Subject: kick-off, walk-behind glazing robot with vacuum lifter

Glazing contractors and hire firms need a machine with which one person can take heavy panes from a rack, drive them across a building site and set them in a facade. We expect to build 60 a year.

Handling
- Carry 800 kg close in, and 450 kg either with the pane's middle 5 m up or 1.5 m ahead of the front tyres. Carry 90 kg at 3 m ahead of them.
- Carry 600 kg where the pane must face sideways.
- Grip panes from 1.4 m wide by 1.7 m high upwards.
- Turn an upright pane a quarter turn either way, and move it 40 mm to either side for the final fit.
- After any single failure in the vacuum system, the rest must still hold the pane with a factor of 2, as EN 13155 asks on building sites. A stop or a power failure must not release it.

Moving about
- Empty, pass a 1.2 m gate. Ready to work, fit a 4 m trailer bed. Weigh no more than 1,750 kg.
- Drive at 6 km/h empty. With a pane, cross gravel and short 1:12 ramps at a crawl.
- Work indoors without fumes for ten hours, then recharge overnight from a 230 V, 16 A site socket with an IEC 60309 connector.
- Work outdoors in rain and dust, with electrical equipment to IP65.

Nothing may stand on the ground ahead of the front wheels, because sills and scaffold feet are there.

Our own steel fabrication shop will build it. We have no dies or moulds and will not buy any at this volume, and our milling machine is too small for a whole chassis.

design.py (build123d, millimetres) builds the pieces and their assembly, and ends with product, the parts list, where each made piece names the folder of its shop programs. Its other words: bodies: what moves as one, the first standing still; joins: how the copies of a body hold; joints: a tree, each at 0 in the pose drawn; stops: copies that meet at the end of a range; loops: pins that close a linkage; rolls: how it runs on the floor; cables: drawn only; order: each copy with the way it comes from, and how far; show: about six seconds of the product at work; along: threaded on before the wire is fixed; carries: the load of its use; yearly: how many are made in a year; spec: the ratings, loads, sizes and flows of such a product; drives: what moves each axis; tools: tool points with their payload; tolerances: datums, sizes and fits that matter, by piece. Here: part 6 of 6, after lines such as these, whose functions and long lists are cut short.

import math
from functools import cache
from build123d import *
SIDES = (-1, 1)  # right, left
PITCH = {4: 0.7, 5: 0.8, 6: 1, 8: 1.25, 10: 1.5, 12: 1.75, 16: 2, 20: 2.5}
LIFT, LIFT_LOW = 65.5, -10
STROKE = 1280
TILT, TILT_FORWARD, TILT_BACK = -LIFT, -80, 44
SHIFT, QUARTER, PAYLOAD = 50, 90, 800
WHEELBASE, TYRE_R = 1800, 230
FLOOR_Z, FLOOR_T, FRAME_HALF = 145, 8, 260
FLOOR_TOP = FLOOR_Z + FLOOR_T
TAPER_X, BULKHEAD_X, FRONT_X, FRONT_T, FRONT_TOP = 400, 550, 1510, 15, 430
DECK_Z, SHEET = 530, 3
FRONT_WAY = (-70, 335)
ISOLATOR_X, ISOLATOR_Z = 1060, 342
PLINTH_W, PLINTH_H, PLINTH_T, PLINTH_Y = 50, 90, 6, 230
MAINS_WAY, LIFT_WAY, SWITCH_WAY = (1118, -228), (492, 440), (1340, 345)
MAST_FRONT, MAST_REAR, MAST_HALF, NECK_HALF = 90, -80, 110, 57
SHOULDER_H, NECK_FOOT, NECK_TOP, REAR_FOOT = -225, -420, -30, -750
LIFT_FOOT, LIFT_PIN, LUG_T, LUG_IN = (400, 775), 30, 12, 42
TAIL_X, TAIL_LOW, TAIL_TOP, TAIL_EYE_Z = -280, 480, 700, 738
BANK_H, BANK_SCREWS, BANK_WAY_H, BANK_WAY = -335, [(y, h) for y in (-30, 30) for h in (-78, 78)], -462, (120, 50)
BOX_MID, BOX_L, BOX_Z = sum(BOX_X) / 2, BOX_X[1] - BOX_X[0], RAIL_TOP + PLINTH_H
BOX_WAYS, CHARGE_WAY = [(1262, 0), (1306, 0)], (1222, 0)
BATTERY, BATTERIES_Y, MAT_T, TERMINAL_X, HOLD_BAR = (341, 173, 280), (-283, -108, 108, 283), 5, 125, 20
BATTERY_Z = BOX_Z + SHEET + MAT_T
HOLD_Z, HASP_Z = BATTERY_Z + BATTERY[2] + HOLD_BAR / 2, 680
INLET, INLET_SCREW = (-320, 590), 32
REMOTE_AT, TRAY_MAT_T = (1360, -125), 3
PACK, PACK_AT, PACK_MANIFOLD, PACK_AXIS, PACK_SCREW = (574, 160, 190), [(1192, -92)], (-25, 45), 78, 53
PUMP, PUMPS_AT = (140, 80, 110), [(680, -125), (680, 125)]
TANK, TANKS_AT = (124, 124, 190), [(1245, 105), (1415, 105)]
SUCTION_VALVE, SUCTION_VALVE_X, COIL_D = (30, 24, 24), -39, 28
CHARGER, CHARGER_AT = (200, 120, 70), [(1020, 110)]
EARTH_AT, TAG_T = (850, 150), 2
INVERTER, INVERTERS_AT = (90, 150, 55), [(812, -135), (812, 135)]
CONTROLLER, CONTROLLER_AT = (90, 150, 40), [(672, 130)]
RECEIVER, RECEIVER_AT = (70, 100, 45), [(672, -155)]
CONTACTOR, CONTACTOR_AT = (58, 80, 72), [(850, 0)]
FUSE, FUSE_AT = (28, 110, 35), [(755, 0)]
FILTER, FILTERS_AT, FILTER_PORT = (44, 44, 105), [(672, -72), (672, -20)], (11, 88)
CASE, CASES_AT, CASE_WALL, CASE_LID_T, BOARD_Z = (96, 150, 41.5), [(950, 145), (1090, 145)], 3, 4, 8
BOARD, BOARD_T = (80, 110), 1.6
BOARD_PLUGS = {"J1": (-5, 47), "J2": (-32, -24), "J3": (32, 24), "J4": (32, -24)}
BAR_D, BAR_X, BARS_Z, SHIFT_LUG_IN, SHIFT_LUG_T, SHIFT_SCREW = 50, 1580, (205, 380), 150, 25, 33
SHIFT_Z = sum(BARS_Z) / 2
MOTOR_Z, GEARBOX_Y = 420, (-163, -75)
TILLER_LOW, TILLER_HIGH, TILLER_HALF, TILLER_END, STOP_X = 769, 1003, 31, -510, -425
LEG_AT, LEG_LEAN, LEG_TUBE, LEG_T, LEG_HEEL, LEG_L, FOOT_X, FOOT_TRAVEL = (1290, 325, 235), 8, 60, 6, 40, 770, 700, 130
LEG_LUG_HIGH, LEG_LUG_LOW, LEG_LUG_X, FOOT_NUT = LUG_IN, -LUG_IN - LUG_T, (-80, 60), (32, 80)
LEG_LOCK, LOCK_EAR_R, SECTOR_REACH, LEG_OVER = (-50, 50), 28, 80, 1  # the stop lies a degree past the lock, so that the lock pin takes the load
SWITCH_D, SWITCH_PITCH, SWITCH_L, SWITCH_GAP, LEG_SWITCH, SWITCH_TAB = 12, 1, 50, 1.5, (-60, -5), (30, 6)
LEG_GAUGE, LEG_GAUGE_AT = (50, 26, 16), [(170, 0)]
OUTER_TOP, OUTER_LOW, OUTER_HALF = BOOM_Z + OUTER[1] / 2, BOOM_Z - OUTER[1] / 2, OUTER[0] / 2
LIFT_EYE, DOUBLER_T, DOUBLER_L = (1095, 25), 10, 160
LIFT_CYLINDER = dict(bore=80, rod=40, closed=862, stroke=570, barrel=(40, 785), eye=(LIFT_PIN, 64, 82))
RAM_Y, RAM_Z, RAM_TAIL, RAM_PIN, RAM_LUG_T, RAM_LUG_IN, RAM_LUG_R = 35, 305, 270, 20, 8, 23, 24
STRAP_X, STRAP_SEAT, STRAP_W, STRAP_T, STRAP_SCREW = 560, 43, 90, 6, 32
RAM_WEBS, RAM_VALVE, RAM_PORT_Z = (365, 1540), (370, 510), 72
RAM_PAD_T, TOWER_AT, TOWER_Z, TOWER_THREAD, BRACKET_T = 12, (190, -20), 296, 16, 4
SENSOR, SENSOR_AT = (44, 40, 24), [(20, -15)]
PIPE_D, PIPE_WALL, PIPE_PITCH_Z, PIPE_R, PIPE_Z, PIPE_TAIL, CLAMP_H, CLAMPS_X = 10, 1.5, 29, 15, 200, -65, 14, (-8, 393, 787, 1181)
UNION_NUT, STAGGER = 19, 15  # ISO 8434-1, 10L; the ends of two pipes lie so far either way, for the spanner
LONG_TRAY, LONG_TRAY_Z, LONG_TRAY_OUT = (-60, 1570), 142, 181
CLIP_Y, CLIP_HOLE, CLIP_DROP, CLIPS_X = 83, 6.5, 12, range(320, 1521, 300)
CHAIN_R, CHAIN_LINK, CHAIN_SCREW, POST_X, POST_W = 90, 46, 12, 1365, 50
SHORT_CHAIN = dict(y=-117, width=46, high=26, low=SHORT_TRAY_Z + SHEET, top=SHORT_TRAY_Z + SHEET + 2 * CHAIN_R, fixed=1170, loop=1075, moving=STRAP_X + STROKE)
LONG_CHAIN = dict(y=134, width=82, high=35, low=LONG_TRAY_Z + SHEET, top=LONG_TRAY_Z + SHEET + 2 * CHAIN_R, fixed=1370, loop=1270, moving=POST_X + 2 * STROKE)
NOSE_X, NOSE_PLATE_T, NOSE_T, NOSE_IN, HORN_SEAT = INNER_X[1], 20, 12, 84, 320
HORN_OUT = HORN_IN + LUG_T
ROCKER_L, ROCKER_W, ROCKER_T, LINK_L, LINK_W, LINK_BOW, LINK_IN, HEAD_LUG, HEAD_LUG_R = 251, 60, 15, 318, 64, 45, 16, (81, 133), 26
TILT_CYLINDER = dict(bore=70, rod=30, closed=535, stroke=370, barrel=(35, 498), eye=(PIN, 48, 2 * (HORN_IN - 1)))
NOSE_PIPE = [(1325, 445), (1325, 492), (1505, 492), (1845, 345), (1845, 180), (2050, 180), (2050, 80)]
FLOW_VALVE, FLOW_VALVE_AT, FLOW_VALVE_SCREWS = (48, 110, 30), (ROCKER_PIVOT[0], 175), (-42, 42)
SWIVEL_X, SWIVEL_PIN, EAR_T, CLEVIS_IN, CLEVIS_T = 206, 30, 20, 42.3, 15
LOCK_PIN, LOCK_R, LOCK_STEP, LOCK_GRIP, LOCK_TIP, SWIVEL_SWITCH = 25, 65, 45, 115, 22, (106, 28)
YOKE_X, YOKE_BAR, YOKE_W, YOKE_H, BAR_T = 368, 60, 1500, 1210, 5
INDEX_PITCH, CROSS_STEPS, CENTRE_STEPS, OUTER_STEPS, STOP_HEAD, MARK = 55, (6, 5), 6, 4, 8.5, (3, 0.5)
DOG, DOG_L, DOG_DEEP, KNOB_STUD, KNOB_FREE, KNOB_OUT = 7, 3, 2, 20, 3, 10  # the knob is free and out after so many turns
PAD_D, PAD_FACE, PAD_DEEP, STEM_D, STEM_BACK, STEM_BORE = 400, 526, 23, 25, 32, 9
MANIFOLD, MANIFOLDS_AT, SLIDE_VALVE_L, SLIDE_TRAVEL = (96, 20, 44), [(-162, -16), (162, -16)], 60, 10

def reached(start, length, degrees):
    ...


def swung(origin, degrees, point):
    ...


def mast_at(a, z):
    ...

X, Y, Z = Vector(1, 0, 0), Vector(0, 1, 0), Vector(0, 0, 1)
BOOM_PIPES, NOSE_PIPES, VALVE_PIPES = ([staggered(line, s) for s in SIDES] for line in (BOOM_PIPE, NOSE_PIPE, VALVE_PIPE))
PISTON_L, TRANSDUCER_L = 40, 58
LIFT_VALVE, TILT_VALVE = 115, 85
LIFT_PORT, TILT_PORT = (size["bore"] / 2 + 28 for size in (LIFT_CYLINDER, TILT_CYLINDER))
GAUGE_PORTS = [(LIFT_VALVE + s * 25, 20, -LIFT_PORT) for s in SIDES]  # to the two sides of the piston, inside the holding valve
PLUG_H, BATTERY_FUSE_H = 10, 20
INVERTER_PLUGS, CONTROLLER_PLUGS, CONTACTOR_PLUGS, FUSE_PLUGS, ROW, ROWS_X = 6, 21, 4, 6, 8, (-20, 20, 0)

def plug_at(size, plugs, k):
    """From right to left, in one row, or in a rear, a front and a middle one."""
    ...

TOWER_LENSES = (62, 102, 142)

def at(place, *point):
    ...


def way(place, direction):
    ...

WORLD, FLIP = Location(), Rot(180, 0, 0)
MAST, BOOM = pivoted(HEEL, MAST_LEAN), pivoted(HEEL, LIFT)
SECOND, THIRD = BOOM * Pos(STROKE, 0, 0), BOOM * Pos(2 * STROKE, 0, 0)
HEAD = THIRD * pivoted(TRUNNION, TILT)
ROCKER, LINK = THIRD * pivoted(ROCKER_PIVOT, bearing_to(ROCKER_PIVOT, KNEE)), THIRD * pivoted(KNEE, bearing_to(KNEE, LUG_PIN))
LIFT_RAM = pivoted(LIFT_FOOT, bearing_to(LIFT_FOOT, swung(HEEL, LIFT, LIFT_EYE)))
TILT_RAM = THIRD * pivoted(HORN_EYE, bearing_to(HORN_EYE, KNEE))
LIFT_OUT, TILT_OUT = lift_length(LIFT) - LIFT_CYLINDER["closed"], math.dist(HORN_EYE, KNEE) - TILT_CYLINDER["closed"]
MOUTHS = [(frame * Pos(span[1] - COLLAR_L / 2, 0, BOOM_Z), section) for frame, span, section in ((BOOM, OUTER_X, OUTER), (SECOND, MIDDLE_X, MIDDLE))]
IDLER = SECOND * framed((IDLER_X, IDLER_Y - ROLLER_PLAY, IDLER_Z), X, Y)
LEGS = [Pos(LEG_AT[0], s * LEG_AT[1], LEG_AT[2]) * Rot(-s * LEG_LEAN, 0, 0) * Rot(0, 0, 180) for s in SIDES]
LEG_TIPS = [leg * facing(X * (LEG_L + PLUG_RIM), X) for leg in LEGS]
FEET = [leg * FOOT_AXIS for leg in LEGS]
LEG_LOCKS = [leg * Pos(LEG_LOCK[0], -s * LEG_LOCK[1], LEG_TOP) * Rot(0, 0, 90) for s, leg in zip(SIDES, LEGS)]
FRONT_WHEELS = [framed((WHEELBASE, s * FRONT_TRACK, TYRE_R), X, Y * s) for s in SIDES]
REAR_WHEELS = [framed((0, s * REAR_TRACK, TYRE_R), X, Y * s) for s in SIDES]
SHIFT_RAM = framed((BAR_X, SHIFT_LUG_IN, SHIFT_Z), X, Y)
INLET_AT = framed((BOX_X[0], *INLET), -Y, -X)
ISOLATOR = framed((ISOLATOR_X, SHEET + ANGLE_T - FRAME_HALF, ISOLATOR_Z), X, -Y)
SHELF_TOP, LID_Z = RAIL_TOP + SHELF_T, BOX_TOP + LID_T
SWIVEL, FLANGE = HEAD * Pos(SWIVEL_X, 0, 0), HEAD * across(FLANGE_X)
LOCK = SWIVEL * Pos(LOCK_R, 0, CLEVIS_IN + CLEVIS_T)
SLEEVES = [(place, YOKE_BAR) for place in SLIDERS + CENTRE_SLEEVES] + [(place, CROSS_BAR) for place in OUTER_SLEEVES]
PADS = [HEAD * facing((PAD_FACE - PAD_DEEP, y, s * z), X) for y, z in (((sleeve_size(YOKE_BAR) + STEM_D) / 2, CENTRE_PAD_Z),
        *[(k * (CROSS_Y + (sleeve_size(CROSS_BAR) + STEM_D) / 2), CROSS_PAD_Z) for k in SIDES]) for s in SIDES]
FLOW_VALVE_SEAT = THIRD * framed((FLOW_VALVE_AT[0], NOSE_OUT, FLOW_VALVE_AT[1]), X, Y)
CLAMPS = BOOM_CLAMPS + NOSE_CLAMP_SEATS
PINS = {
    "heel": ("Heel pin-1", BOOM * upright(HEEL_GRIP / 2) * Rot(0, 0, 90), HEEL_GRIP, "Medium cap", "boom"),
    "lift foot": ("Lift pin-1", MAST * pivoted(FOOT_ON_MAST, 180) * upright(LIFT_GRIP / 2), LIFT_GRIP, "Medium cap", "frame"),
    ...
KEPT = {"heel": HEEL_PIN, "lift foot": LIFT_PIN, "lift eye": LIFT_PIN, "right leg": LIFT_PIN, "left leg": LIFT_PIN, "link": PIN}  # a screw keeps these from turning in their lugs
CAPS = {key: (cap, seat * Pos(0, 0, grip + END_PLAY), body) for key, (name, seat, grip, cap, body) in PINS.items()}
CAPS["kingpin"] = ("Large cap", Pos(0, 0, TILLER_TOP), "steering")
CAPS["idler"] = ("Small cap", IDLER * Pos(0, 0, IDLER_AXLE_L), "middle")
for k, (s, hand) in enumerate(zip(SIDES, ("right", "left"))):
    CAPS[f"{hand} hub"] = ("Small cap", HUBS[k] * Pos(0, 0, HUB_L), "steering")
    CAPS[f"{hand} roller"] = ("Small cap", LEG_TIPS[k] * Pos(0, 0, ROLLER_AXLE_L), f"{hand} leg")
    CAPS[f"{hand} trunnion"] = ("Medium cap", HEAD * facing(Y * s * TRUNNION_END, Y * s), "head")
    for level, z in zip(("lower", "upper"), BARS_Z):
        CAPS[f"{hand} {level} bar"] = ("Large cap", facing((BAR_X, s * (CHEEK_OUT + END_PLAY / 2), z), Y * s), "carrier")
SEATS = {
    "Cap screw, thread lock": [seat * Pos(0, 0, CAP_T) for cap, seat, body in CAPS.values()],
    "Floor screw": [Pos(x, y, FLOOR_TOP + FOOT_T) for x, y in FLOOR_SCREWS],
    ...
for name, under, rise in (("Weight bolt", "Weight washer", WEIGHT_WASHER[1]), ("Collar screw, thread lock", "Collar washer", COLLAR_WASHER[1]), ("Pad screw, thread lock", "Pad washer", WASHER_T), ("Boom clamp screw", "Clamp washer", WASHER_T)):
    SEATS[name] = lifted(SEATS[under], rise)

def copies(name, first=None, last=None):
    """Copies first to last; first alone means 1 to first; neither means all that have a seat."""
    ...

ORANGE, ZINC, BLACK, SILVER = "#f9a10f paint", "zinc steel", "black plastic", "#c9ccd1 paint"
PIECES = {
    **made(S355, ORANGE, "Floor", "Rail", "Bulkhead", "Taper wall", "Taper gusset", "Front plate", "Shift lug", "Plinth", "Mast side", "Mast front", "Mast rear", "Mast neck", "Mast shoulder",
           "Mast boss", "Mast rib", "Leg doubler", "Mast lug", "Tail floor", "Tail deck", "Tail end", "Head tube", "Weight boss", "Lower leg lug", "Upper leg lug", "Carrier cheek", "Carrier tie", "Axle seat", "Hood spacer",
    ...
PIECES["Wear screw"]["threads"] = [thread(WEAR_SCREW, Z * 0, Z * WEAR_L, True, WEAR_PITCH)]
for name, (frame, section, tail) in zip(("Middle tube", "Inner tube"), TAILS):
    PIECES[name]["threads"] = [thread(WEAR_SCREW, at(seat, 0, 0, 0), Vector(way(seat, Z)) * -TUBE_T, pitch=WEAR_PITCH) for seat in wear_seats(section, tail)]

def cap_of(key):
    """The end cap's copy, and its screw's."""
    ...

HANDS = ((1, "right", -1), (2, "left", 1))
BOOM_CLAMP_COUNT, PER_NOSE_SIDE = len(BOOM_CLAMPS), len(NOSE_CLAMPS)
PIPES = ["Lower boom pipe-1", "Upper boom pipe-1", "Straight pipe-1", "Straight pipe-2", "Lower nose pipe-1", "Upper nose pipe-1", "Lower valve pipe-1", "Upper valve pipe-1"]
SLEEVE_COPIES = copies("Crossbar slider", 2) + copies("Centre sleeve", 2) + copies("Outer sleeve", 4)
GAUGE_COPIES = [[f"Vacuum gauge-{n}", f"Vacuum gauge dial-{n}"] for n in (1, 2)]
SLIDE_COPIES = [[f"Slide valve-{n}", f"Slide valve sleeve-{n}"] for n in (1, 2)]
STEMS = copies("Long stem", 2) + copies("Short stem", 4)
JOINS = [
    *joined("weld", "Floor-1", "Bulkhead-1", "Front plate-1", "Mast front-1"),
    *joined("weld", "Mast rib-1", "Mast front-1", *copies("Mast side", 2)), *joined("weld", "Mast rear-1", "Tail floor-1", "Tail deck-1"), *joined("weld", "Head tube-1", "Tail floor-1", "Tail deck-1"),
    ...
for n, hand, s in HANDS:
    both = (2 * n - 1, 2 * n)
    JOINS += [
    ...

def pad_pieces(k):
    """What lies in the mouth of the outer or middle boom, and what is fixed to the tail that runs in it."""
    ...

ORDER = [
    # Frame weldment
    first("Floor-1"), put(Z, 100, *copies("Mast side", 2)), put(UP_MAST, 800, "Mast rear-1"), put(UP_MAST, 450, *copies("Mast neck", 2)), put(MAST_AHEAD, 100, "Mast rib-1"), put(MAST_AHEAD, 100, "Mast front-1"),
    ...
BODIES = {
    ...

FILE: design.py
    "steering": ["Axle stem-1", "Stem cap-1", "Kingpin-1", "Kingpin washer-1", "Rear axle-1", "Steering stop-1", *copies("Hub spacer", 2), *copies("Wheel bearing inner ring", 4),
                 *copies("Steering bearing cone", 2), "Tiller hub-1", *copies("Tiller plate", 2), "Tiller shelf-1", "Tiller pin-1", "Kingpin nut-1", "Tiller head-1", "Throttle-1", *copies("Tiller screw"),
                 "Emergency stop body-1", "Emergency stop head-1", "Emergency stop contacts-1"],
    "boom": ["Outer tube-1", *copies("Outer collar", 2), "Boom end-1", *copies("End screw"), *copies("Clamp washer"), *copies("Boom cheek", 2), "Boom doubler-1", *copies("Boom lug", 2), "Ram pad-1", *copies("Tail lug", 2), "Tower bracket-1",
             "Short tray-1", "Long tray-1", *copies("Tray nut"), "Tower nut-1", *copies("Guide angle", 2), *copies("Loom clip"), *pad_pieces(0)[0], "Telescope rod-1", *PIPES[:4], *copies("Pipe union", 8),
             *copies("Pipe clamp base", BOOM_CLAMP_COUNT), *copies("Pipe clamp top", BOOM_CLAMP_COUNT), *copies("Boom clamp screw"), "Short energy chain end-1", "Long energy chain end-1",
             *copies("Chain screw", 2), *copies("Chain screw", 5, 6), "Signal tower-1", *copies("Tower lens", len(TOWER_LENSES)), "Boom angle sensor-1", *copies("Sensor screw")],
    "lift barrel": ["Lift barrel-1", *copies("Pressure transducer")],
    "lift rod": ["Lift rod-1"],
    "middle": ["Middle tube-1", *copies("Middle collar", 2), "Collar cheek-1", "Collar lug-1", *pad_pieces(0)[1], *pad_pieces(1)[0], "Telescope barrel-1", "Guide shoe-1", *copies("Shoe screw"),
               "Base pin-1", *copies("Base pin screw, thread lock"), "Chain strap-1", *copies("Strap screw"), "Short energy chain end-2", *copies("Chain screw", 3, 4),
               "Collar saddle-1", "Saddle cheek-1", *copies("Saddle screw, thread lock"), "Idler arm-1", "Idler axle-1"],
    "idler": ["Chain idler-1"],
    "inner": ["Inner tube-1", *pad_pieces(1)[1], *copies("Bearing dowel"), "Nose plate-1", *copies("Nose cheek", 2), *copies("Horn", 2), *copies("Nose lug", 2), *copies("Clamp post"), "Chain post-1",
              *copies("Horn boss", 2), "Flow valve-1", *copies("Valve screw"),
              "Long energy chain end-2", *copies("Chain screw", 7, 8), "Telescope rod-2", *copies("Trunnion bearing", 2), *copies("Trunnion bush", 2), *copies("Bearing screw, thread lock"), *PIPES[4:], *copies("Pipe union", 9, 16),
              *copies("Pipe clamp base", BOOM_CLAMP_COUNT + 1, len(CLAMPS)), *copies("Pipe clamp top", BOOM_CLAMP_COUNT + 1, len(CLAMPS)), *copies("Nose clamp screw")],
    "tilt barrel": ["Tilt barrel-1"],
    "tilt rod": ["Tilt rod-1"],
    "rocker": [*copies("Rocker plate", 2), "Rocker boss-1", *copies("Rocker bush")],
    "link": [*copies("Link plate", 2), "Link back-1", "Link belly-1", *copies("Link bush")],
    "head": ["Rotator housing-1", "Lug bush-1"],
    "rotor": ["Rotator shaft-1", "Swivel flange-1", *copies("Swivel ear", 2), "Swivel boss-1", *copies("Flange screw, thread lock"), *copies("Flange dowel")],
    "yoke": ["Main bar-1", *copies("Centre bar", 2), *copies("Clevis plate", 2), *copies("Yoke gusset", 2), *copies("Swivel bush"), *copies("Vacuum manifold", 2), *copies("Manifold screw"),
             *copies("Bar plug"), *GAUGE_COPIES[0], *GAUGE_COPIES[1], *copies("Slide valve", 2), "Swivel switch-1"],
    "isolator key": ["Isolator key-1"],
    "lock pin": ["Ball lock pin-1"],
}


def joint(name, kind, on, moves, place, axis, span=None, **more):
    return {"name": name, "type": kind, "on": on, "moves": moves, "at": at(place, 0, 0, 0), "axis": way(place, axis), **({"range": list(span)} if span else {}), **more}


LOCK_DRAWN, LOCK_OUT = LOCK_GRIP + LOCK_TIP - CLEVIS_T + 2, LOCK_GRIP + LOCK_TIP + 2
JOINTS = [
    joint("side shift", "slide", "frame", "carrier", SHIFT_RAM, Z, (-SHIFT, SHIFT)),
    joint("steer", "hinge", "frame", "steering", Pos(0, 0, TAIL_LOW), Z, (-QUARTER, QUARTER), holds_by="hand"),
    joint("lift", "hinge", "frame", "boom", BOOM, -Y, (LIFT_LOW - LIFT, 0)),
    joint("lift cylinder swing", "hinge", "frame", "lift barrel", LIFT_RAM, -Y),
    joint("lift cylinder stroke", "slide", "lift barrel", "lift rod", LIFT_RAM, X, (-LIFT_OUT, LIFT_CYLINDER["stroke"] - LIFT_OUT)),
    joint("extension 1", "slide", "boom", "middle", MOUTHS[0][0], X, (-STROKE, 0)),
    joint("extension 2", "slide", "middle", "inner", MOUTHS[1][0], X, (-STROKE, 0)),
    joint("idler spin", "hinge", "middle", "idler", IDLER, Z),
    joint("tilt", "hinge", "inner", "head", HEAD, -Y, (TILT_FORWARD - TILT, TILT_BACK - TILT)),
    joint("rocker swing", "hinge", "inner", "rocker", ROCKER, -Y),
    joint("link swing", "hinge", "rocker", "link", LINK, -Y),
    joint("tilt cylinder swing", "hinge", "inner", "tilt barrel", TILT_RAM, -Y),
    joint("tilt cylinder stroke", "slide", "tilt barrel", "tilt rod", TILT_RAM, X, (-TILT_OUT, TILT_CYLINDER["stroke"] - TILT_OUT)),
    joint("rotate", "hinge", "head", "rotor", FLANGE, Z, (-QUARTER, QUARTER)),
    # The swivel is set by hand, with no pane on the pads
    joint("swivel", "hinge", "rotor", "yoke", SWIVEL, Z, (-QUARTER, QUARTER), after={"swivel lock": LOCK_DRAWN}, holds_by=["Ball lock pin-1", "Swivel ear-2"]),
    joint("swivel lock", "slide", "yoke", "lock pin", LOCK, Z, (0, LOCK_OUT), comes_out=True),
    joint("isolator", "hinge", "frame", "isolator key", ISOLATOR, Z, (0, QUARTER), holds_by=["Isolator-1", "Isolator key-1"]),
]
STOPS = [{"joint": name, "at": s * QUARTER, "between": between} for s in SIDES
         for name, between in (("steer", ["Steering stop-1", "Tail floor-1"]), ("swivel", ["Clevis plate-2", "Swivel flange-1"]))]
# Each sleeve on the yoke: its body, the body and the bar that it slides on, the side of that bar, and its steps inward. Its knob clamps it, with its point in a recess.
SETTINGS = [(f"{hand} crossbar", "yoke", "Main bar-1", s, CROSS_STEPS[n - 1]) for n, hand, s in HANDS]
SETTINGS += [(f"{level} centre pad", "yoke", f"Centre bar-{n}", 1, CENTRE_STEPS) for n, level in ((1, "lower"), (2, "upper"))]
SETTINGS += [(f"{level} {hand} pad", f"{hand} crossbar", f"Crossbar-{n}", s, OUTER_STEPS) for n, hand, side in HANDS for s, level in zip(SIDES, ("lower", "upper"))]
for k, (body, carrier, bar, s, steps) in enumerate(SETTINGS):
    knob, stop_screws = f"Clamp knob-{k + 1}", copies("Stop screw", 2 * k + 1, 2 * k + 2)
    carried = ([f"Crossbar-{k + 1}", *copies("Crossbar plug", 2 * k + 1, 2 * k + 2)] if k < 2
               else [STEMS[k - 2], *[f"{name}-{k - 1}" for name in ("Vacuum fitting", "Suction pad plate", "Suction pad")]])
    BODIES.update({body: [SLEEVE_COPIES[k], f"Weld nut-{k + 1}", *carried], f"{body} knob": [knob]})
    BODIES[carrier] += stop_screws
    JOINTS += [
        joint(f"{body} setting", "slide", carrier, body, SLEEVES[k][0], X * -s, (0, steps * INDEX_PITCH), after={f"{body} clamp": 360 * KNOB_FREE}, holds_by=[SLEEVE_COPIES[k], bar]),
        joint(f"{body} clamp", "screw", body, f"{body} knob", SEATS["Clamp knob"][k], Z, (0, 360 * KNOB_OUT), pitch=PITCH[10], comes_out=True),
    ]
    STOPS += [{"joint": f"{body} setting", "at": end, "between": [SLEEVE_COPIES[k], screw]} for end, screw in zip((steps * INDEX_PITCH, 0), stop_screws)]
for n, hand, s in HANDS:
    BODIES.update({
        f"{hand} front wheel": [f"Half shaft-{n}", f"Front tyre-{n}", f"Front rim-{n}", *copies("Wheel bolt", 4 * n - 3, 4 * n)],
        f"{hand} rear wheel": [f"Rear hub-{n}", f"Rear tyre-{n}", f"Rear rim-{n}", *copies("Wheel bearing outer ring", 2 * n - 1, 2 * n), *copies("Wheel bolt", 4 * n + 5, 4 * n + 8)],
        f"{hand} leg": [f"Leg tube-{n}", f"Pivot boss-{n}", f"Leg sector-{n}", f"Leg sector-{n + 2}", f"Foot nut-{n}", f"Roller axle-{n}", *copies("Pivot bush", 2 * n - 1, 2 * n),
                        f"Leg gauge-{n}", *copies("Gauge screw", 2 * n - 1, 2 * n)],
        f"{hand} foot": [f"Foot spindle-{n}", f"Foot knob-{n}"], f"{hand} rollers": copies("Leg roller", 2 * n - 1, 2 * n), f"{hand} lock pin": [f"Ball lock pin-{n + 1}"],
        f"{hand} vent sleeve": [f"Slide valve sleeve-{n}"],
    })
    JOINTS += [
        joint(f"{hand} drive", "hinge", "carrier", f"{hand} front wheel", FRONT_WHEELS[n - 1], Z * s),
        joint(f"{hand} rear roll", "hinge", "steering", f"{hand} rear wheel", REAR_WHEELS[n - 1], Z * s),
        joint(f"{hand} leg lock", "slide", "frame", f"{hand} lock pin", LEG_LOCKS[n - 1], Z, (0, LOCK_OUT), comes_out=True),
        joint(f"{hand} leg swing", "hinge", "frame", f"{hand} leg", LEGS[n - 1], Z * -s, (0, QUARTER + LEG_OVER), after={f"{hand} leg lock": LOCK_DRAWN}, holds_by=[f"Ball lock pin-{n + 1}", f"Leg sector-{n}"]),
        joint(f"{hand} foot screw", "screw", f"{hand} leg", f"{hand} foot", FEET[n - 1], -Z, (0, 360 * FOOT_TRAVEL / PITCH[20]), pitch=PITCH[20], after={f"{hand} leg lock": LOCK_DRAWN, f"{hand} leg swing": QUARTER}),
        joint(f"{hand} roller spin", "hinge", f"{hand} leg", f"{hand} rollers", LEG_TIPS[n - 1], Z),
        joint(f"{hand} vent", "slide", "yoke", f"{hand} vent sleeve", SEATS["Slide valve"][n - 1], Z, (0, SLIDE_TRAVEL), holds_by=SLIDE_COPIES[n - 1]),
    ]
    STOPS += [{"joint": f"{hand} leg swing", "at": end, "between": [f"Leg sector-{n}", f"Leg stop-{n}"]} for end in (0, QUARTER + LEG_OVER)]
for key, (name, seat, grip, cap, body) in PINS.items():
    BODIES[body] += [name, *[screw for screw, kept in zip(copies("Keeper screw"), KEPT) if kept == key]]
for key, (cap, seat, body) in CAPS.items():
    BODIES[body] += cap_of(key)

# ---- Hoses and cables

def on(body, frame, *points):
    return [(body, (frame * Pos(*point)).position) for point in points]


def fixed(*points):
    return on("frame", WORLD, *points)


def cable(d, finish, *corners, bend=None):
    """A hose or lead along corners (body, point), which it takes at the radius bend, or as widely as they allow."""
    runs = [b[1] - a[1] for a, b in zip(corners, corners[1:])]
    cuts = [0, *[(bend or 3.3 * d) * math.tan(math.radians(a.get_angle(b)) / 2) for a, b in zip(runs, runs[1:])], 0]
    room = [min(1, (run.length - 1) / (a + b or 1)) for run, a, b in zip(runs, cuts, cuts[1:])]
    cuts = [cut * min(room[max(k - 1, 0):k + 1]) for k, cut in enumerate(cuts)]
    through = []
    for k, run in enumerate(runs):
        heading = run.normalized()
        for (body, point), shift in ((corners[k], cuts[k]), (corners[k + 1], -cuts[k + 1])):
            through.append([body, [round(v, 2) for v in point + heading * shift], [round(v, 4) for v in heading]])
    return {"d": d, "finish": finish, "through": through}


def plug(size, place, plugs, k, high):
    """Up from a plug or post of a unit on the shelf."""
    x, y = swung(place, 0, plug_at(size, plugs, k))
    return fixed((x, y, SHELF_TOP + size[2] + PLUG_H), (x, y, high))


def controller(k, high):
    return plug(CONTROLLER, CONTROLLER_AT[0], CONTROLLER_PLUGS, k, high)


def inverter(side, k, high):
    """From inside out: plus, minus, three phases, signals."""
    return plug(INVERTER, INVERTERS_AT[side], INVERTER_PLUGS, k if side else INVERTER_PLUGS - 1 - k, high)


def contactor(k, high):
    """From the right: in, out to the right, out to the left, coil."""
    return plug(CONTACTOR, CONTACTOR_AT[0], CONTACTOR_PLUGS, k, high)


def fuse(k, high):
    """From the right: battery, 350 A, 15 A, twice 10 A, minus."""
    return plug(FUSE, FUSE_AT[0], FUSE_PLUGS, k, high)


def socket(k, name, high):
    """Up from a plug on a vacuum board, through its gland."""
    return fixed(*[(*swung(CASES_AT[k], 0, BOARD_PLUGS[name]), z) for z in (SHELF_TOP + BOARD_Z + BOARD_T, high)])


def filter_port(k, side, x):
    """Rearward from a filter as far as x."""
    return fixed(*[(end, FILTERS_AT[k][1] + side * FILTER_PORT[0], SHELF_TOP + FILTER_PORT[1]) for end in (FILTERS_AT[k][0] - FILTER[0] / 2, x)])


def to_ram_valve(y, beyond):
    return on("middle", SECOND, *[(x, y, RAM_Z + RAM_PORT_Z) for x in (STRAP_X + beyond, RAM_VALVE[1])])


def battery_post(k, end, x=0, y=0, z=0):
    return fixed((BOX_MID + end * TERMINAL_X + x, BATTERIES_Y[k] + y, BATTERY_Z + BATTERY[2] + PLUG_H - 3 + z))


def up_the_mast(y, z, a):
    """From the bulkhead up the inside of the mast, and out under the valve bank as far as a."""
    return fixed((mast_at(0, z)[0], y, z)) + on("frame", MAST, (0, y, BANK_WAY_H), (a, y, BANK_WAY_H))


def into_bank(y, z):
    return up_the_mast(y, z, PORT_A) + on("frame", MAST, (PORT_A, y, BANK_H - 66))


def round_the_heel(y, to_y, z, drop):
    """From the valve cover's outlet in a hanging loop to the boom's tail."""
    return (on("frame", MAST, (PORT_A, y, -120 - drop / 2)) + fixed((-140 - drop, (y + to_y) / 2, 955 - drop))
            + on("boom", BOOM, (-240 - drop, to_y, z + 140 + drop), (-160, to_y, z)))


def through_chain(chain, y, body, beyond):
    """From beyond the fixed end, back round the loop, which travels with the middle boom, and forward to beyond the moving end."""
    y, low, top = chain["y"] + y, chain["low"] + chain["high"] / 2, chain["top"] + chain["high"] / 2
    back = chain["loop"] - (top - low) / 2
    return (on("boom", BOOM, (chain["fixed"] + beyond, y, low)) + on("middle", BOOM, (back, y, low), (back, y, top)) + on(body, BOOM, (chain["moving"] + beyond, y, top)))


def chained(d, finish, chain, y, body, before, after, beyond):
    """A line that takes tight corners before and after a chain, and the chain's own radius in it."""
    start, *loop, end = through_chain(chain, y, body, beyond)
    mouths = through_chain(chain, y, body, -CHAIN_LINK)
    parts = (cable(d, finish, *before, start, mouths[0]), cable(d, finish, mouths[0], *loop, mouths[-1], bend=CHAIN_R), cable(d, finish, mouths[-1], end, *after))
    return {**parts[0], "through": parts[0]["through"] + parts[1]["through"][1:-1] + parts[2]["through"]}


def union_tail(k, beyond=0):
    body = "boom" if k < 8 else "inner"
    return on(body, SEATS["Pipe union"][k], (0, 0, 22 + beyond))


def to_leg(s, k, high, lane, *outside):
    """One of the three leads from the controller's plug k, along a plinth and out through its gland."""
    side, rise = reached((0, 0), 2.4, 90 + 120 * lane)
    x, y, z = SWITCH_WAY[0] + side, s * (PLINTH_Y + 2 - side), SWITCH_WAY[1] + rise
    return cable(4, LEAD, *controller(k, high), *fixed((725, y, 390 + rise), (1100, y, 390 + rise), (1145, y, z), (x, y, z), (x, s * 296, z)), *outside)


def on_leg(body, n, *points):
    """Points with y outward."""
    return on(body, LEGS[n], *[(x, -SIDES[n] * y, z) for x, y, z in points])


def switch_tail(name, n, beyond):
    return on("frame", SEATS[name][n], *[(0, 0, SWITCH_L - LUG_T + z) for z in (beyond, 0)])


def to_pad(k, finish, *points):
    return cable(10, finish, *on("yoke", HEAD, *points), *on(SETTINGS[k + 2][0], SEATS["Vacuum fitting"][k], (0, 0, 135), (0, 0, 24)), bend=150)


HOSE, LEAD, RED, BLUE, PLUS = "black rubber", "dark grey rubber", "#c8203a plastic", "#1550b4 plastic", "red rubber"
BESIDE_BANK, NOSE_WAY = BANK_WAY_H + BANK_WAY[1], (NOSE_X + 70, (HORN_OUT + NOSE_IN) / 2)
PORT_A, PORT_X, PORT_Z = MAST_REAR - 42, YOKE_X - MANIFOLDS_AT[0][1], YOKE_BAR / 2 + MANIFOLD[2]
PHASES, CORE_PITCH, SENSOR_TOP = (-1, 0, 1), 15, OUTER_TOP + SENSOR[2] + PLUG_H
PACK_PORTS, (RIGHT_PUMP, LEFT_PUMP), (REAR_TANK, FRONT_TANK) = PACK_AT[0][0] + 10, PUMPS_AT, TANKS_AT
NECK_Z, COIL_Z = FLOOR_TOP + TANK[2] - 12, FLOOR_TOP + TANK[2] + COIL_D / 2
CHARGER_X, CHARGER_TOP, UNDER_LEG = CHARGER_AT[0][0], FLOOR_TOP + CHARGER[2] + PLUG_H, LEG_LUG_LOW - SWITCH_TAB[0] / 2

OIL = [
    # Pressure and return
    *[cable(12, HOSE, *fixed((PACK_PORTS, PACK_AT[0][1] + 65, z), (PACK_PORTS, y, z)), *into_bank(y, z)) for y, z in ((20, 218), (33, 240))],
    # Lift cylinder
    *[cable(12, HOSE, *on("lift barrel", LIFT_RAM, (LIFT_VALVE + x, -20, -LIFT_PORT), (LIFT_VALVE + x, -130, -LIFT_PORT)), *fixed((425, -185 + x / 2, 720), (432, -228, z + 25), (LIFT_WAY[0], -168, z + 25),
            (LIFT_WAY[0], -120, z), (LIFT_WAY[0], y, z - 35)), *into_bank(y, z - 35)) for x, y, z in ((30, -20, LIFT_WAY[1] - 8), (-10, -33, LIFT_WAY[1] + 8))],
    # Side shift
    *[cable(12, HOSE, *fixed((BAR_X, SHIFT_LUG_IN - 185, SHIFT_Z + z), (BAR_X, FRONT_WAY[0] - 25, SHIFT_Z + z), (FRONT_X + 5, FRONT_WAY[0] - z, FRONT_WAY[1] - 18), (1380, FRONT_WAY[0] - z, 312),
            (1300, y + 20, 300), (1150, y + 12, 262), (900, y, 262)), *into_bank(y, 262)) for y, z in ((-7, 8), (7, -8))],
    # Wrapped hoses from the bank to the four boom pipes
    *[cable(20, HOSE, *on("frame", MAST, (PORT_A, y, BANK_H + 66)), *round_the_heel(y, s * (OUTER_HALF + CLAMP_H), PIPE_Z + k * PIPE_PITCH_Z / 2, 8 + 10 * k), *union_tail(union), bend=110)
      for s, k, y, union in ((-1, -1, -10, 0), (-1, 1, -30, 2), (1, -1, 10, 4), (1, 1, 30, 6))],
    # Telescope: through the short chain to the valve on the twin barrel
    *[chained(12, HOSE, SHORT_CHAIN, y, "middle", union_tail(union) + on("boom", BOOM, (x, -OUTER_HALF - CLAMP_H, z), (x, -155, z + 60), (1170 + beyond, -185 + y, z + 50)), to_ram_valve(port, beyond), beyond)
      for y, union, x, z, port, beyond in ((-13, 1, 1135, 135.5, -50, 110), (0, 3, 1150, 106.5, -34, 90))],
    # Head: through the long chain to the selector on the tilt cylinder, then by the left pipes and the flow valve to the rotator
    *[chained(12, HOSE, LONG_CHAIN, y, "inner", union_tail(union) + on("boom", BOOM, (LONG_CHAIN["fixed"] + x, OUTER_HALF + CLAMP_H, z)),
              on("tilt barrel", TILT_RAM, (TILT_VALVE + x - 45, LONG_CHAIN["y"] + y, TILT_PORT), (TILT_VALVE + x - 45, 20, TILT_PORT)), x) for y, union, x, z in ((11, 5, 75, PIPE_Z - PIPE_PITCH_Z / 2), (25, 7, 90, PIPE_Z + PIPE_PITCH_Z / 2))],
    *[cable(12, HOSE, *on("tilt barrel", TILT_RAM, (TILT_VALVE + x, 20, TILT_PORT), (TILT_VALVE + x, 190, TILT_PORT)), *on("inner", THIRD, (NOSE_PIPE[0][0] + k * PIPE_PITCH_Z / 2, 190, 385 - k * STAGGER)),
            *union_tail(union, 38), *union_tail(union)) for x, k, union in ((-20, 1, 12), (-45, -1, 14))],
    *[cable(12, HOSE, *union_tail(union), *on("inner", FLOW_VALVE_SEAT, (-FLOW_VALVE[0] / 2, FLOW_VALVE_AT[1] - line[-1][1], CLAMP_H))) for union, line in zip((13, 15), VALVE_PIPES)],
    *[cable(12, HOSE, *on("inner", FLOW_VALVE_SEAT, *[(port, FLOW_VALVE[1] / 2 + drop, CLAMP_H) for drop in (0, 70)]), *on("head", HEAD, (x + 20, 135, -350), (x, 15, -370), (x, 15, -115)), bend=65)
      for x, port in ((55, 12), (20, -12))],
    *[cable(chain["high"], BLACK, *through_chain(chain, s * (chain["width"] - chain["high"]) / 2, body, -CHAIN_LINK - 20), bend=CHAIN_R)
      for chain, body in ((SHORT_CHAIN, "middle"), (LONG_CHAIN, "inner")) for s in SIDES],
]

VACUUM = [
    cable(10, RED, *fixed((RIGHT_PUMP[0] + PUMP[0] / 2, RIGHT_PUMP[1], 240), (820, RIGHT_PUMP[1], 240), (820, 110, 240), (1130, 110, 262), (REAR_TANK[0] - TANK[0] / 2, REAR_TANK[1], 262))),
    cable(10, BLUE, *fixed((LEFT_PUMP[0] + PUMP[0] / 2, LEFT_PUMP[1], 255), (800, LEFT_PUMP[1], 255), (930, 162, 255), (1170, 162, 255), (1170, 162, NECK_Z), (FRONT_TANK[0], 162, NECK_Z),
                           (FRONT_TANK[0], FRONT_TANK[1] + 20, NECK_Z))),
    # From each reservoir's suction valve to its filter and water trap, under the hatch
    *[cable(10, finish, *fixed((x + SUCTION_VALVE_X, y - SUCTION_VALVE[1] / 2, NECK_Z), (x + SUCTION_VALVE_X, lane, NECK_Z), (1130, lane, NECK_Z), (930, lane, 277), (860, lane, 277), (650, rise, 277), (578, rise, 277)), *filter_port(k, s, 578)[::-1])
      for k, (s, finish, (x, y), lane) in enumerate(zip(SIDES, (RED, BLUE), TANKS_AT, (52, 38))) for rise in [FILTERS_AT[k][1] + s * FILTER_PORT[0]]],
    # Each circuit runs in a black sleeve from its filter to a right nose pipe
    *[chained(10, HOSE, LONG_CHAIN, lane, "inner", filter_port(n, k, 600) + fixed((480, y, 300)) + up_the_mast(y, 300, PORT_A - 6)
              + on("frame", MAST, (PORT_A - 6, y + 30, BESIDE_BANK), (PORT_A - 6, y + 30, SHOULDER_H)) + round_the_heel(y + 30, 92, z, 20) + on("boom", BOOM, (0, 68, z), (LONG_CHAIN["fixed"] + x, 68, z)),
              on("inner", THIRD, (POST_X + x, LONG_CHAIN["y"] + lane, 415), (POST_X + x, -185, 415), (NOSE_PIPE[0][0] - k * PIPE_PITCH_Z / 2, -185, 387 + k * STAGGER)) + union_tail(union, 36) + union_tail(union), x)
      for n, y, z, lane, x, k, union in ((0, 42, 233, -27, 50, 1, 10), (1, 52, 244, -15, 62, -1, 8))],
    *[cable(10, finish, *union_tail(union), *union_tail(union, 110), *on("head", HEAD, (110, -90 - 40 * s, -500)), *on("yoke", HEAD, (290, s * 110, -440), (PORT_X, y, -220), (PORT_X, y, -PORT_Z - SLIDE_VALVE_L)), bend=150)
      for s, finish, union, y in ((-1, RED, 11, MANIFOLDS_AT[0][0]), (1, BLUE, 9, MANIFOLDS_AT[1][0]))],
    # Each circuit holds three pads, crosswise
    to_pad(3, RED, (PORT_X, -210, -50), (PORT_X, -280, -50), (280, -560, -120), (265, -660, 200)),
    to_pad(0, RED, (PORT_X, -139, -PORT_Z), (PORT_X, -139, -170), (200, -40, -330)),
    to_pad(4, RED, (PORT_X, -123, -PORT_Z), (PORT_X, -123, -140), (280, -40, -140), (280, 450, -140), (230, 680, -280)),
    to_pad(5, BLUE, (PORT_X, 210, -50), (PORT_X, 280, -50), (250, 560, -130), (250, 680, 200)),
    to_pad(1, BLUE, (PORT_X, 139, -PORT_Z), (PORT_X, 139, -130), (190, 170, -130), (170, 110, 280)),
    to_pad(2, BLUE, (PORT_X, 123, -PORT_Z), (PORT_X, 123, -170), (280, 40, -170), (280, -450, -170), (230, -680, -280)),
]

LEADS = [
    # Battery links: two strings in series, joined at plus and at minus
    *[cable(12, LEAD, *battery_post(k, 1, y=11), *battery_post(k + 1, 1, y=-11)) for k in (0, 2)],
    cable(12, PLUS, *battery_post(1, -1, y=11), *battery_post(2, -1, y=-11)),
    cable(12, LEAD, *battery_post(0, -1, y=11), *battery_post(0, -1, y=60), *battery_post(1, -1, x=-28), *battery_post(2, -1, x=-28), *battery_post(3, -1, y=-60), *battery_post(3, -1, y=-11)),
    # Bus
    cable(15, PLUS, *battery_post(2, -1, x=11, z=15), *battery_post(2, -1, x=BOX_WAYS[0][0] - BOX_MID + TERMINAL_X, z=15),
          *fixed((*BOX_WAYS[0], HOLD_Z + 12), (*BOX_WAYS[0], 328), (1170, 0, 328), (ISOLATOR_X + 14, 0, 358), (ISOLATOR_X + 14, 52 - FRAME_HALF, 358))),
    cable(15, PLUS, *fixed((ISOLATOR_X - 14, 52 - FRAME_HALF, 358), (ISOLATOR_X - 14, -130, 358), (ISOLATOR_X - 14, -42, 505)), *fuse(0, 505)[::-1]),
    cable(15, PLUS, *fuse(1, 432), *contactor(0, 432)[::-1]),
    *[cable(12, PLUS, *contactor(1 + side, 455), *inverter(side, 0, 455)[::-1]) for side in (0, 1)],
    cable(15, LEAD, *battery_post(0, -1, x=11, z=3), *battery_post(0, -1, x=BOX_WAYS[1][0] - BOX_MID + TERMINAL_X, z=3),
          *fixed((*BOX_WAYS[1], HOLD_Z + 12), (*BOX_WAYS[1], 310), (1130, 17, 310), (1000, 12, 440)), *inverter(1, 1, 440)[::-1]),
    cable(12, LEAD, *inverter(1, 1, 484), *inverter(0, 1, 484)[::-1]),
    cable(10, LEAD, *inverter(1, 1, 402), *fuse(5, 402)[::-1]),

    # Motors: a core for each phase
    *[cable(12, LEAD, *inverter(1, 3 + k, 440), *fixed(*[(x, y + k * CORE_PITCH, z) for x, y, z in (
        (990, 48, 440), (1040, 48, 440), (1135, 48, 362), (1335, 48, 362), (1485, FRONT_WAY[0] + 7, 338), (1545, FRONT_WAY[0] + 7, 338))]),
        *on("carrier", WORLD, (1635, FRONT_WAY[0] + 7 + k * CORE_PITCH, 334), *[(1695, 22 * k, z) for z in (334, MOTOR_Z - 30)])) for k in PHASES],
    cable(6, LEAD, *inverter(1, 5, 460), *fixed((990, 48, 460), (1040, 48, 460), (1138, 48, 376), (1335, 48, 376), (1485, FRONT_WAY[0] + 33, 348), (1545, FRONT_WAY[0] + 33, 338)),
          *on("carrier", WORLD, (1630, -25, 338), (1660, 138, MOTOR_Z), (WHEELBASE - 75, 138, MOTOR_Z))),
    *[cable(12, LEAD, *inverter(0, 3 - k, 440), *fixed((1040, -150 + k * 20, 440), *[(x, PACK_AT[0][1] + k * CORE_PITCH, z) for x, z in ((1135, 365), (1330, 365), (1330, FLOOR_TOP + PACK_AXIS + 62))])) for k in PHASES],
    # Mains and charger
    cable(9, LEAD, *on("frame", INLET_AT, (-25, 0, 34), (INLET[0] - MAINS_WAY[1], 0, 34)),
          *fixed((*MAINS_WAY, 480), (MAINS_WAY[0], -20, 480), (CHARGER_AT[0][0], 80, 480), (CHARGER_AT[0][0], 80, FLOOR_TOP + CHARGER[2] + PLUG_H))),
    cable(7, PLUS, *fixed((CHARGER_X + 3.5, 140, CHARGER_TOP), (CHARGER_X + 3.5, 140, 420), (1125, -16, 420), (1125, -16, 350), (*CHARGE_WAY, 350), (*CHARGE_WAY, HOLD_Z + 12)),
          *battery_post(1, -1, x=6, y=11, z=15)),
    cable(7, LEAD, *fixed((CHARGER_X - 3.5, 140, CHARGER_TOP), (CHARGER_X - 3.5, 140, 400), (950, 110, 505)), *fuse(5, 505)[::-1]),
    cable(4, LEAD, *fixed((CHARGER_X, 145, CHARGER_TOP), (CHARGER_X, 145, 510)), *controller(20, 510)[::-1]),
    cable(4, "#7fb51e plastic", *fixed((CHARGER_AT[0][0] - 7, 80, FLOOR_TOP + CHARGER[2] + 6), (900, 80, FLOOR_TOP + CHARGER[2] + 6), (EARTH_AT[0] + 20, EARTH_AT[1], 210), (EARTH_AT[0] + 20, EARTH_AT[1], FLOOR_TOP + TAG_T))),
    # Controller
    cable(8, LEAD, *controller(8, 425), *fuse(2, 425)[::-1]),
    cable(5, LEAD, *controller(15, 470), *contactor(3, 470)[::-1]),
    cable(6, LEAD, *controller(7, 450), *plug(RECEIVER, RECEIVER_AT[0], 1, 0, 450)[::-1]),
    cable(6, LEAD, *controller(14, 400), *inverter(1, 5, 400)[::-1]),
    cable(6, LEAD, *inverter(1, 5, 518), *inverter(0, 5, 518)[::-1]),
    cable(10, LEAD, *controller(0, 415), *fixed((570, -20, 412), (500, -48, 395)), *up_the_mast(-48, 395, PORT_A + 8), *on("frame", MAST, (PORT_A + 8, -48, BANK_H - 62))),
    *[cable(5, LEAD, *controller(5 + k, 410 + 8 * k), *fixed((590, 25, 410 + 8 * k), (LIFT_WAY[0], 25, 410 + 8 * k), (LIFT_WAY[0], 110, z - 22), (LIFT_WAY[0], 168, z), (440, 220, z), (440, 170 + 8 * k, 720)),
            *on("lift barrel", LIFT_RAM, (x, y + TRANSDUCER_L + 50, low), (x, y + TRANSDUCER_L, low))) for k, (z, (x, y, low)) in enumerate(zip((460, 474), GAUGE_PORTS))],
    # Each leg: its swing switch, its lock switch, and its gauge, whose lead passes under the pivot
    *[lead for n, s in enumerate(SIDES) for lead in (
        to_leg(s, 12 + n, 435, 0, *switch_tail("Leg switch", n, 32)),
        to_leg(s, 16 + 2 * n, 443, 2, *on_leg("frame", n, (-100, -25, 95), (-100, -36, UNDER_LEG)), *switch_tail("Lock switch", n, 22)),
        to_leg(s, 17 + 2 * n, 451, 1, *on_leg("frame", n, (-106, -15, 88), (-106, -30, UNDER_LEG - 14), (-25, -30, UNDER_LEG - 14), (0, 0, UNDER_LEG - 8)),
               *on_leg(f"{HANDS[n][1]} leg", n, (70, 0, UNDER_LEG - 8), (105, 0, -LEG_TUBE / 2 - 22), (LEG_GAUGE_AT[0][0] - 45, 20, -LEG_TUBE / 2 - 11),
                       (LEG_GAUGE_AT[0][0] - LEG_GAUGE[0] / 2, 9, -LEG_TUBE / 2 - 11))))],
    cable(5, LEAD, *controller(4, 428), *fixed((590, 0, 426), (LIFT_WAY[0], 0, 420), (LIFT_WAY[0], -120, LIFT_WAY[1] + 22), (LIFT_WAY[0], -168, 486), (445, -215, 486), (440, -170, 720)),
          *on("lift barrel", LIFT_RAM, (LIFT_VALVE - 40, -90, -LIFT_PORT), (LIFT_VALVE - 40, -20, -LIFT_PORT))),
    cable(5, LEAD, *controller(9, 414), *fixed((725, 58, 414), (880, 58, 414), (1000, -20, 395), (1100, -30, 376), (1400, FRONT_WAY[0] - 20, 355), (BAR_X - 40, FRONT_WAY[0] - 20, FRONT_WAY[1]), (BAR_X, -10, 340), (BAR_X, 0, SHIFT_Z + 24))),
    *[cable(6, LEAD, *controller(k, 405), *fixed((590, y, 400)), *up_the_mast(y, 400, -104)[:-1], *on("frame", MAST, (-100, y, BANK_WAY_H + 6)), *fixed((75, y, 716), (55, 62, 735)),
            *on("steering", WORLD, (-40, 62, 722), (-110, y, 722), (-150, y, TILLER_LOW), (-200, y, TILLER_LOW + 15), *end))
      for k, y, end in ((1, 5, ((-350, 5, TILLER_HIGH - 45), (STOP_X, 5, TILLER_HIGH - 20), (TILLER_END + 42, 5, TILLER_HIGH - 20))),
                        (2, -5, ((-350, -5, TILLER_HIGH - 45), (STOP_X, -5, TILLER_HIGH - 45), (STOP_X, -5, TILLER_HIGH + TILLER_HALF + SHEET - 44))))],
    # Boom loom
    cable(8, LEAD, *controller(3, 390), *fixed((590, 40, 380)), *up_the_mast(40, 380, PORT_A + 14), *on("frame", MAST, (PORT_A + 14, 80, BESIDE_BANK), (PORT_A + 14, 80, SHOULDER_H)),
          *round_the_heel(80, 40, 300, -10), *on("boom", BOOM, (-40, 20, 330), (*SENSOR_AT[0], 330), (*SENSOR_AT[0], SENSOR_TOP))),
    cable(6, LEAD, *on("boom", BOOM, (*SENSOR_AT[0], SENSOR_TOP), (*SENSOR_AT[0], 305), (90, -20, 305), (120, -20, 260), (*TOWER_AT, 260), (*TOWER_AT, TOWER_Z - 12))),
    chained(8, LEAD, LONG_CHAIN, -3, "inner", on("boom", BOOM, (*SENSOR_AT[0], SENSOR_TOP), (*SENSOR_AT[0], 315), (-90, 110, 315), (-90, 110, LONG_TRAY_Z - CLIP_DROP),
                                                 *[(x, CLIP_Y, LONG_TRAY_Z - CLIP_DROP) for x in (250, 1610)], (1610, LONG_CHAIN["y"] - 3, LONG_CHAIN["low"] + LONG_CHAIN["high"] / 2)),
            on("tilt barrel", TILT_RAM, (TILT_VALVE + 5, LONG_CHAIN["y"] - 3, TILT_PORT), (TILT_VALVE + 5, 20, TILT_PORT)), 40),
    chained(6, LEAD, SHORT_CHAIN, 12, "middle", on("boom", BOOM, (*SENSOR_AT[0], SENSOR_TOP), (*SENSOR_AT[0], 302), (70, -78, 292), (130, -78, 232), (1220, -78, 232), (1240, -105, 170)), to_ram_valve(-18, 70), 70),
    # The rotator's lead drops through the nose, between horn and cheek, out of the swivelled yoke's way
    cable(6, LEAD, *on("tilt barrel", TILT_RAM, (TILT_VALVE + 55, 20, TILT_PORT + 12), (TILT_VALVE + 55, NOSE_WAY[1], TILT_PORT + 12)), *on("inner", THIRD, *[(*NOSE_WAY, z) for z in (430, -160)]),
          *on("head", HEAD, (85, 15, -430), (85, 15, -115)), bend=50),
    # Wrapped loom from the rotator to the yoke's vacuum sensors and swivel switch
    cable(22, HOSE, *on("head", HEAD, (60, -15, -115), (60, -15, -330)), *on("yoke", HEAD, (190, 60, -440), (PORT_X, 198, -330), (PORT_X, 198, -PORT_Z)), bend=120),
    cable(5, LEAD, *on("yoke", HEAD, *[(x, s * y, z) for s in SIDES for x, y, z in ((PORT_X - MANIFOLD[1] / 2, 198, -45), (325, 198, -45), (325, 120, -145))[::-s]])),
    cable(4, LEAD, *on("yoke", SEATS["Swivel switch"][0], *[(0, 0, SWITCH_L - CLEVIS_T + z) for z in (0, 25)]), *on("yoke", HEAD, (335, 124, -60), (PORT_X - MANIFOLD[1] / 2, 124, -60))),
    # Vacuum boards: supply, CAN and release enable, pump, suction valve and vacuum switch
    *[cable(6, LEAD, *fuse(3 + k, 460 + 20 * k), *fixed((785 - 10 * k, 216 + 8 * k, 460 + 20 * k)), *socket(k, "J1", 460 + 20 * k)[::-1]) for k in (0, 1)],
    *[cable(6, LEAD, *controller(10 + k, 495), *socket(k, "J3", 495)[::-1]) for k in (0, 1)],
    *[cable(6, LEAD, *socket(k, "J2", 390), *fixed((CHARGER_AT[0][0], lane, 390), (CHARGER_AT[0][0], lane, 287), (890, lane, 287), (850, y - 25, 287), (790, y - 25, 245), (x + PUMP[0] / 2, y - 25, 245)))
      for k, (lane, (x, y)) in enumerate(zip((100, 116), PUMPS_AT))],
    *[cable(6, LEAD, *socket(k, "J4", high), *fixed(*way_out, (x - 115, way_out[-1][1], 370), (x - 80, y, COIL_Z), (x + SUCTION_VALVE_X - COIL_D / 2, y, COIL_Z)))
      for k, (high, way_out, (x, y)) in enumerate(zip((402, 390), (((1045, 130, 402), (1090, 145, 376)), ((1122, 78, 386), (1165, 78, 370))), TANKS_AT))],
]
REMOTE_STRAP = cable(14, "black webbing", *fixed(*[(REMOTE_AT[0] + x, REMOTE_AT[1] + y, LID_Z + z) for x, y, z in ((-30, -135, 70), (-70, -215, 75), (-150, -275, 55), (-195, -275, -10), (-90, -275, -50),
                                                                                                               (-20, -275, 25), (10, -235, 70), (30, -135, 70))]))
CABLES = [*OIL, *VACUUM, *LEADS, REMOTE_STRAP]

product = {
    "name": "Glazing robot with telescopic boom and vacuum lifter",
    "yearly": 60,
    "pieces": PIECES,
    "bodies": BODIES,
    "joins": JOINS,
    "joints": JOINTS,
    "stops": STOPS,
    "loops": [{"between": ["lift rod", "boom"], "at": at(BOOM, LIFT_EYE[0], 0, LIFT_EYE[1]), "axis": [0, 1, 0]},
              {"between": ["link", "head"], "at": at(LINK, LINK_L, 0, 0), "axis": [0, 1, 0]},
              {"between": ["tilt rod", "rocker"], "at": at(LINK, 0, 0, 0), "axis": [0, 1, 0]}],
    "rolls": {"along": [1, 0, 0], "wheels": [[f"{hand} {wheel}", f"{tyre}-{n}"] for wheel, tyre in (("drive", "Front tyre"), ("rear roll", "Rear tyre")) for n, hand, s in HANDS]},
    # Cylinders are rated at 175 bar and peak at 210, telescope and tilt at 190. Lift and tilt vary with their levers, from 26 to 42 and from 4.2 to 12.8 kN m:
    # lift is given with the boom level, tilt with the pads upright on the raised boom
    # The port reliefs lie ahead of the holding valves, so they limit what a cylinder can force, and not what it holds.
    # Stalled, the tilt cylinder pulls 60 kN and pushes 38 (the load helps it that way), which puts at most 136 kN on the link.
    # With a pane on the pads, the controller holds the wheels to 1 km/h and 0.15 m/s2, and ramps them down before the brake falls in; their torque is not capped.
    # Laden, gravel takes 270 N m a wheel and a 1:12 ramp 300. The rated torque is that at full speed; up to 3.5 km/h the motor's rated current gives 275, and its peak current 550.
    "drives": [
        *[{"joint": f"{hand} drive", "by": ["Transaxle-1", f"Half shaft-{n}"], "with": f"{HANDS[2 - n][1]} drive", "rated": 165, "peak": 550, "speed": 415, "brake": True} for n, hand, s in HANDS],
        {"joint": "side shift", "by": ["Shift barrel-1", "Shift rod-1"], "rated": 16000, "peak": 19500, "speed": 15, "brake": True},
        {"joint": "lift", "by": ["Lift barrel-1", "Lift rod-1"], "rated": 42100, "peak": 50500, "speed": 3, "brake": True},
        {"joint": "extension 1", "by": ["Telescope barrel-1", "Telescope rod-1"], "rated": 34400, "peak": 37300, "speed": 65, "brake": True},
        {"joint": "extension 2", "by": ["Telescope barrel-1", "Telescope rod-2"], "rated": 34400, "peak": 37300, "speed": 65, "brake": True},
        {"joint": "tilt", "by": ["Tilt barrel-1", "Tilt rod-1"], "rated": 5380, "peak": 5840, "speed": 8, "brake": True},
        {"joint": "rotate", "by": ["Rotator housing-1", "Rotator shaft-1"], "rated": 2330, "peak": 2800, "speed": 12, "brake": True},
    ],
    # The limiter weighs the boom's moment by the pressures on both sides of the lift piston, with boom angle and strokes, and reads the swivel switch.
    # It allows the legs-out chart only while each leg is swung out (leg switch), pinned (lock switch) and standing on its foot (gauge); a loaded foot blocks travel and side shift.
    # With the legs folded it lets up to 800 kg be driven, while the boom is closed and no higher than level.
    "tools": [{"on": "Main bar-1", "at": at(HEAD, PAD_FACE, 0, 0), "payload_kg": PAYLOAD}],
    "carries": [{"on": copies("Suction pad plate", len(PADS)), "newtons": round(9.81 * PAYLOAD)}],
    # Rails
    #   24 V bus, 350 A fused, 470 A for seconds: four 12 V 134 Ah batteries, two in series and two strings in parallel, through terminal fuse, isolator, fuse box and contactor;
    #   70 mm2, and 50 mm2 in each string and to each inverter.
    #   24 V control, 15 A fused, and two 24 V vacuum rails, each 10 A fused: two cores each from the fuse box, ahead of the contactor, so that they live on after a stop; 2.5 and 1.5 mm2.
    #   230 V, 5 A: inlet to the charger, whose earth is bonded to the floor; two cores of 10 mm2 take its 35 A to the minus stud and to a 50 A fuse on the battery's plus post,
    #   ahead of the isolator: it charges with the key out, and feeds nothing else then.
    # Loads and inputs
    #   Traction motor (125 A, 250 A peak): left inverter, three cores of 50 mm2. Its brake (2 A) and encoder: left inverter, brake lead.
    #   Pump motor (115 A, 220 A peak): right inverter, three cores of 50 mm2. Both inverters are on the CAN lead from the controller.
    #   Valve coils (1.5 A each), pump pressure sensor: controller, bank loom. Lift and shift encoders: controller, a CAN lead each.
    #   The lift cylinder's two pressure transducers, and each leg's switch, lock switch and gauge: controller, a lead each.
    #   The charger's inhibit contact, open while mains is on: controller, inhibit lead; the contactor then stays out, so that nothing drives or lifts.
    #   Signal tower, boom angle sensor, telescope, tilt and rotator encoders, selector valves, the yoke's vacuum sensors and swivel switch: controller, boom loom (CAN, through both chains).
    #   Throttle and belly switch: controller, tiller lead. Remote, with its stop, suction and release buttons: receiver lead.
    #   Emergency stop: stop lead, two channels into the controller, whose safety output feeds the contactor's coil; the brake falls in, and holding valves lock the cylinders.
    #   Each vacuum circuit has its own fuse, board and case. Supply: J1. Pump (2.5 A): J2. Vacuum switch and suction valve (0.2 A): J4. CAN and release enable: J3.
    #   Without current a suction valve joins its pads to its reservoir. With current it shuts the reservoir, which is then pumped down for the next pick, and vents the pads.
    #   It gets current only while its board and the controller's safety contact across J3.3 and J3.4 both agree. That contact closes when both release buttons are held for two seconds,
    #   and opens at the suction button, at a stop, or when the supply fails.
    #   The slide valve on each manifold shuts its line and vents its pads by hand.
    #   The gauges on the yoke need no power.
    "cables": CABLES,
    # The trunnion bearings are lined up on a bar and screwed to their cheeks for reaming the dowel holes; each then stays on its side.
    "tolerances": {"together": [["Nose cheek", "Trunnion bearing"]]},
    "order": ORDER,
    "show": [
        {"move": {"extension 1": -STROKE, "extension 2": -STROKE, "lift": -LIFT, "tilt": -TILT, "right leg lock": LOCK_DRAWN, "left leg lock": LOCK_DRAWN, "swivel lock": LOCK_DRAWN}, "seconds": 1.6},
        {"move": {"right leg swing": QUARTER, "left leg swing": QUARTER, "swivel": LOCK_STEP, "roll": 600}, "seconds": 1},
        {"move": {"swivel": 0, "right leg lock": 0, "left leg lock": 0}, "seconds": 0.7},
        {"move": {"lift": -30, "tilt": 30, "extension 1": -700, "extension 2": -800, "swivel lock": 0}, "seconds": 1},
        {"move": {"extension 1": -400, "extension 2": -400, "rotate": QUARTER, "side shift": SHIFT, "steer": 30}, "seconds": 1.2},
        {"move": {"lift": 0, "tilt": 0, "extension 1": 0, "extension 2": 0, "rotate": 0, "side shift": 0, "steer": 0}, "seconds": 1.5},
    ],
    "spec": {"grams": 1510000, "volts": 24, "ip": 65, "run_hours": 10, "use": "vehicle, outdoor",
             "flows": [{"of": "air", "bar": 0.75, "in": at(PADS[0], 0, 0, 14), "out": at(SEATS["Vacuum fitting"][0], 0, 0, 22), "bore": 5}]},
}
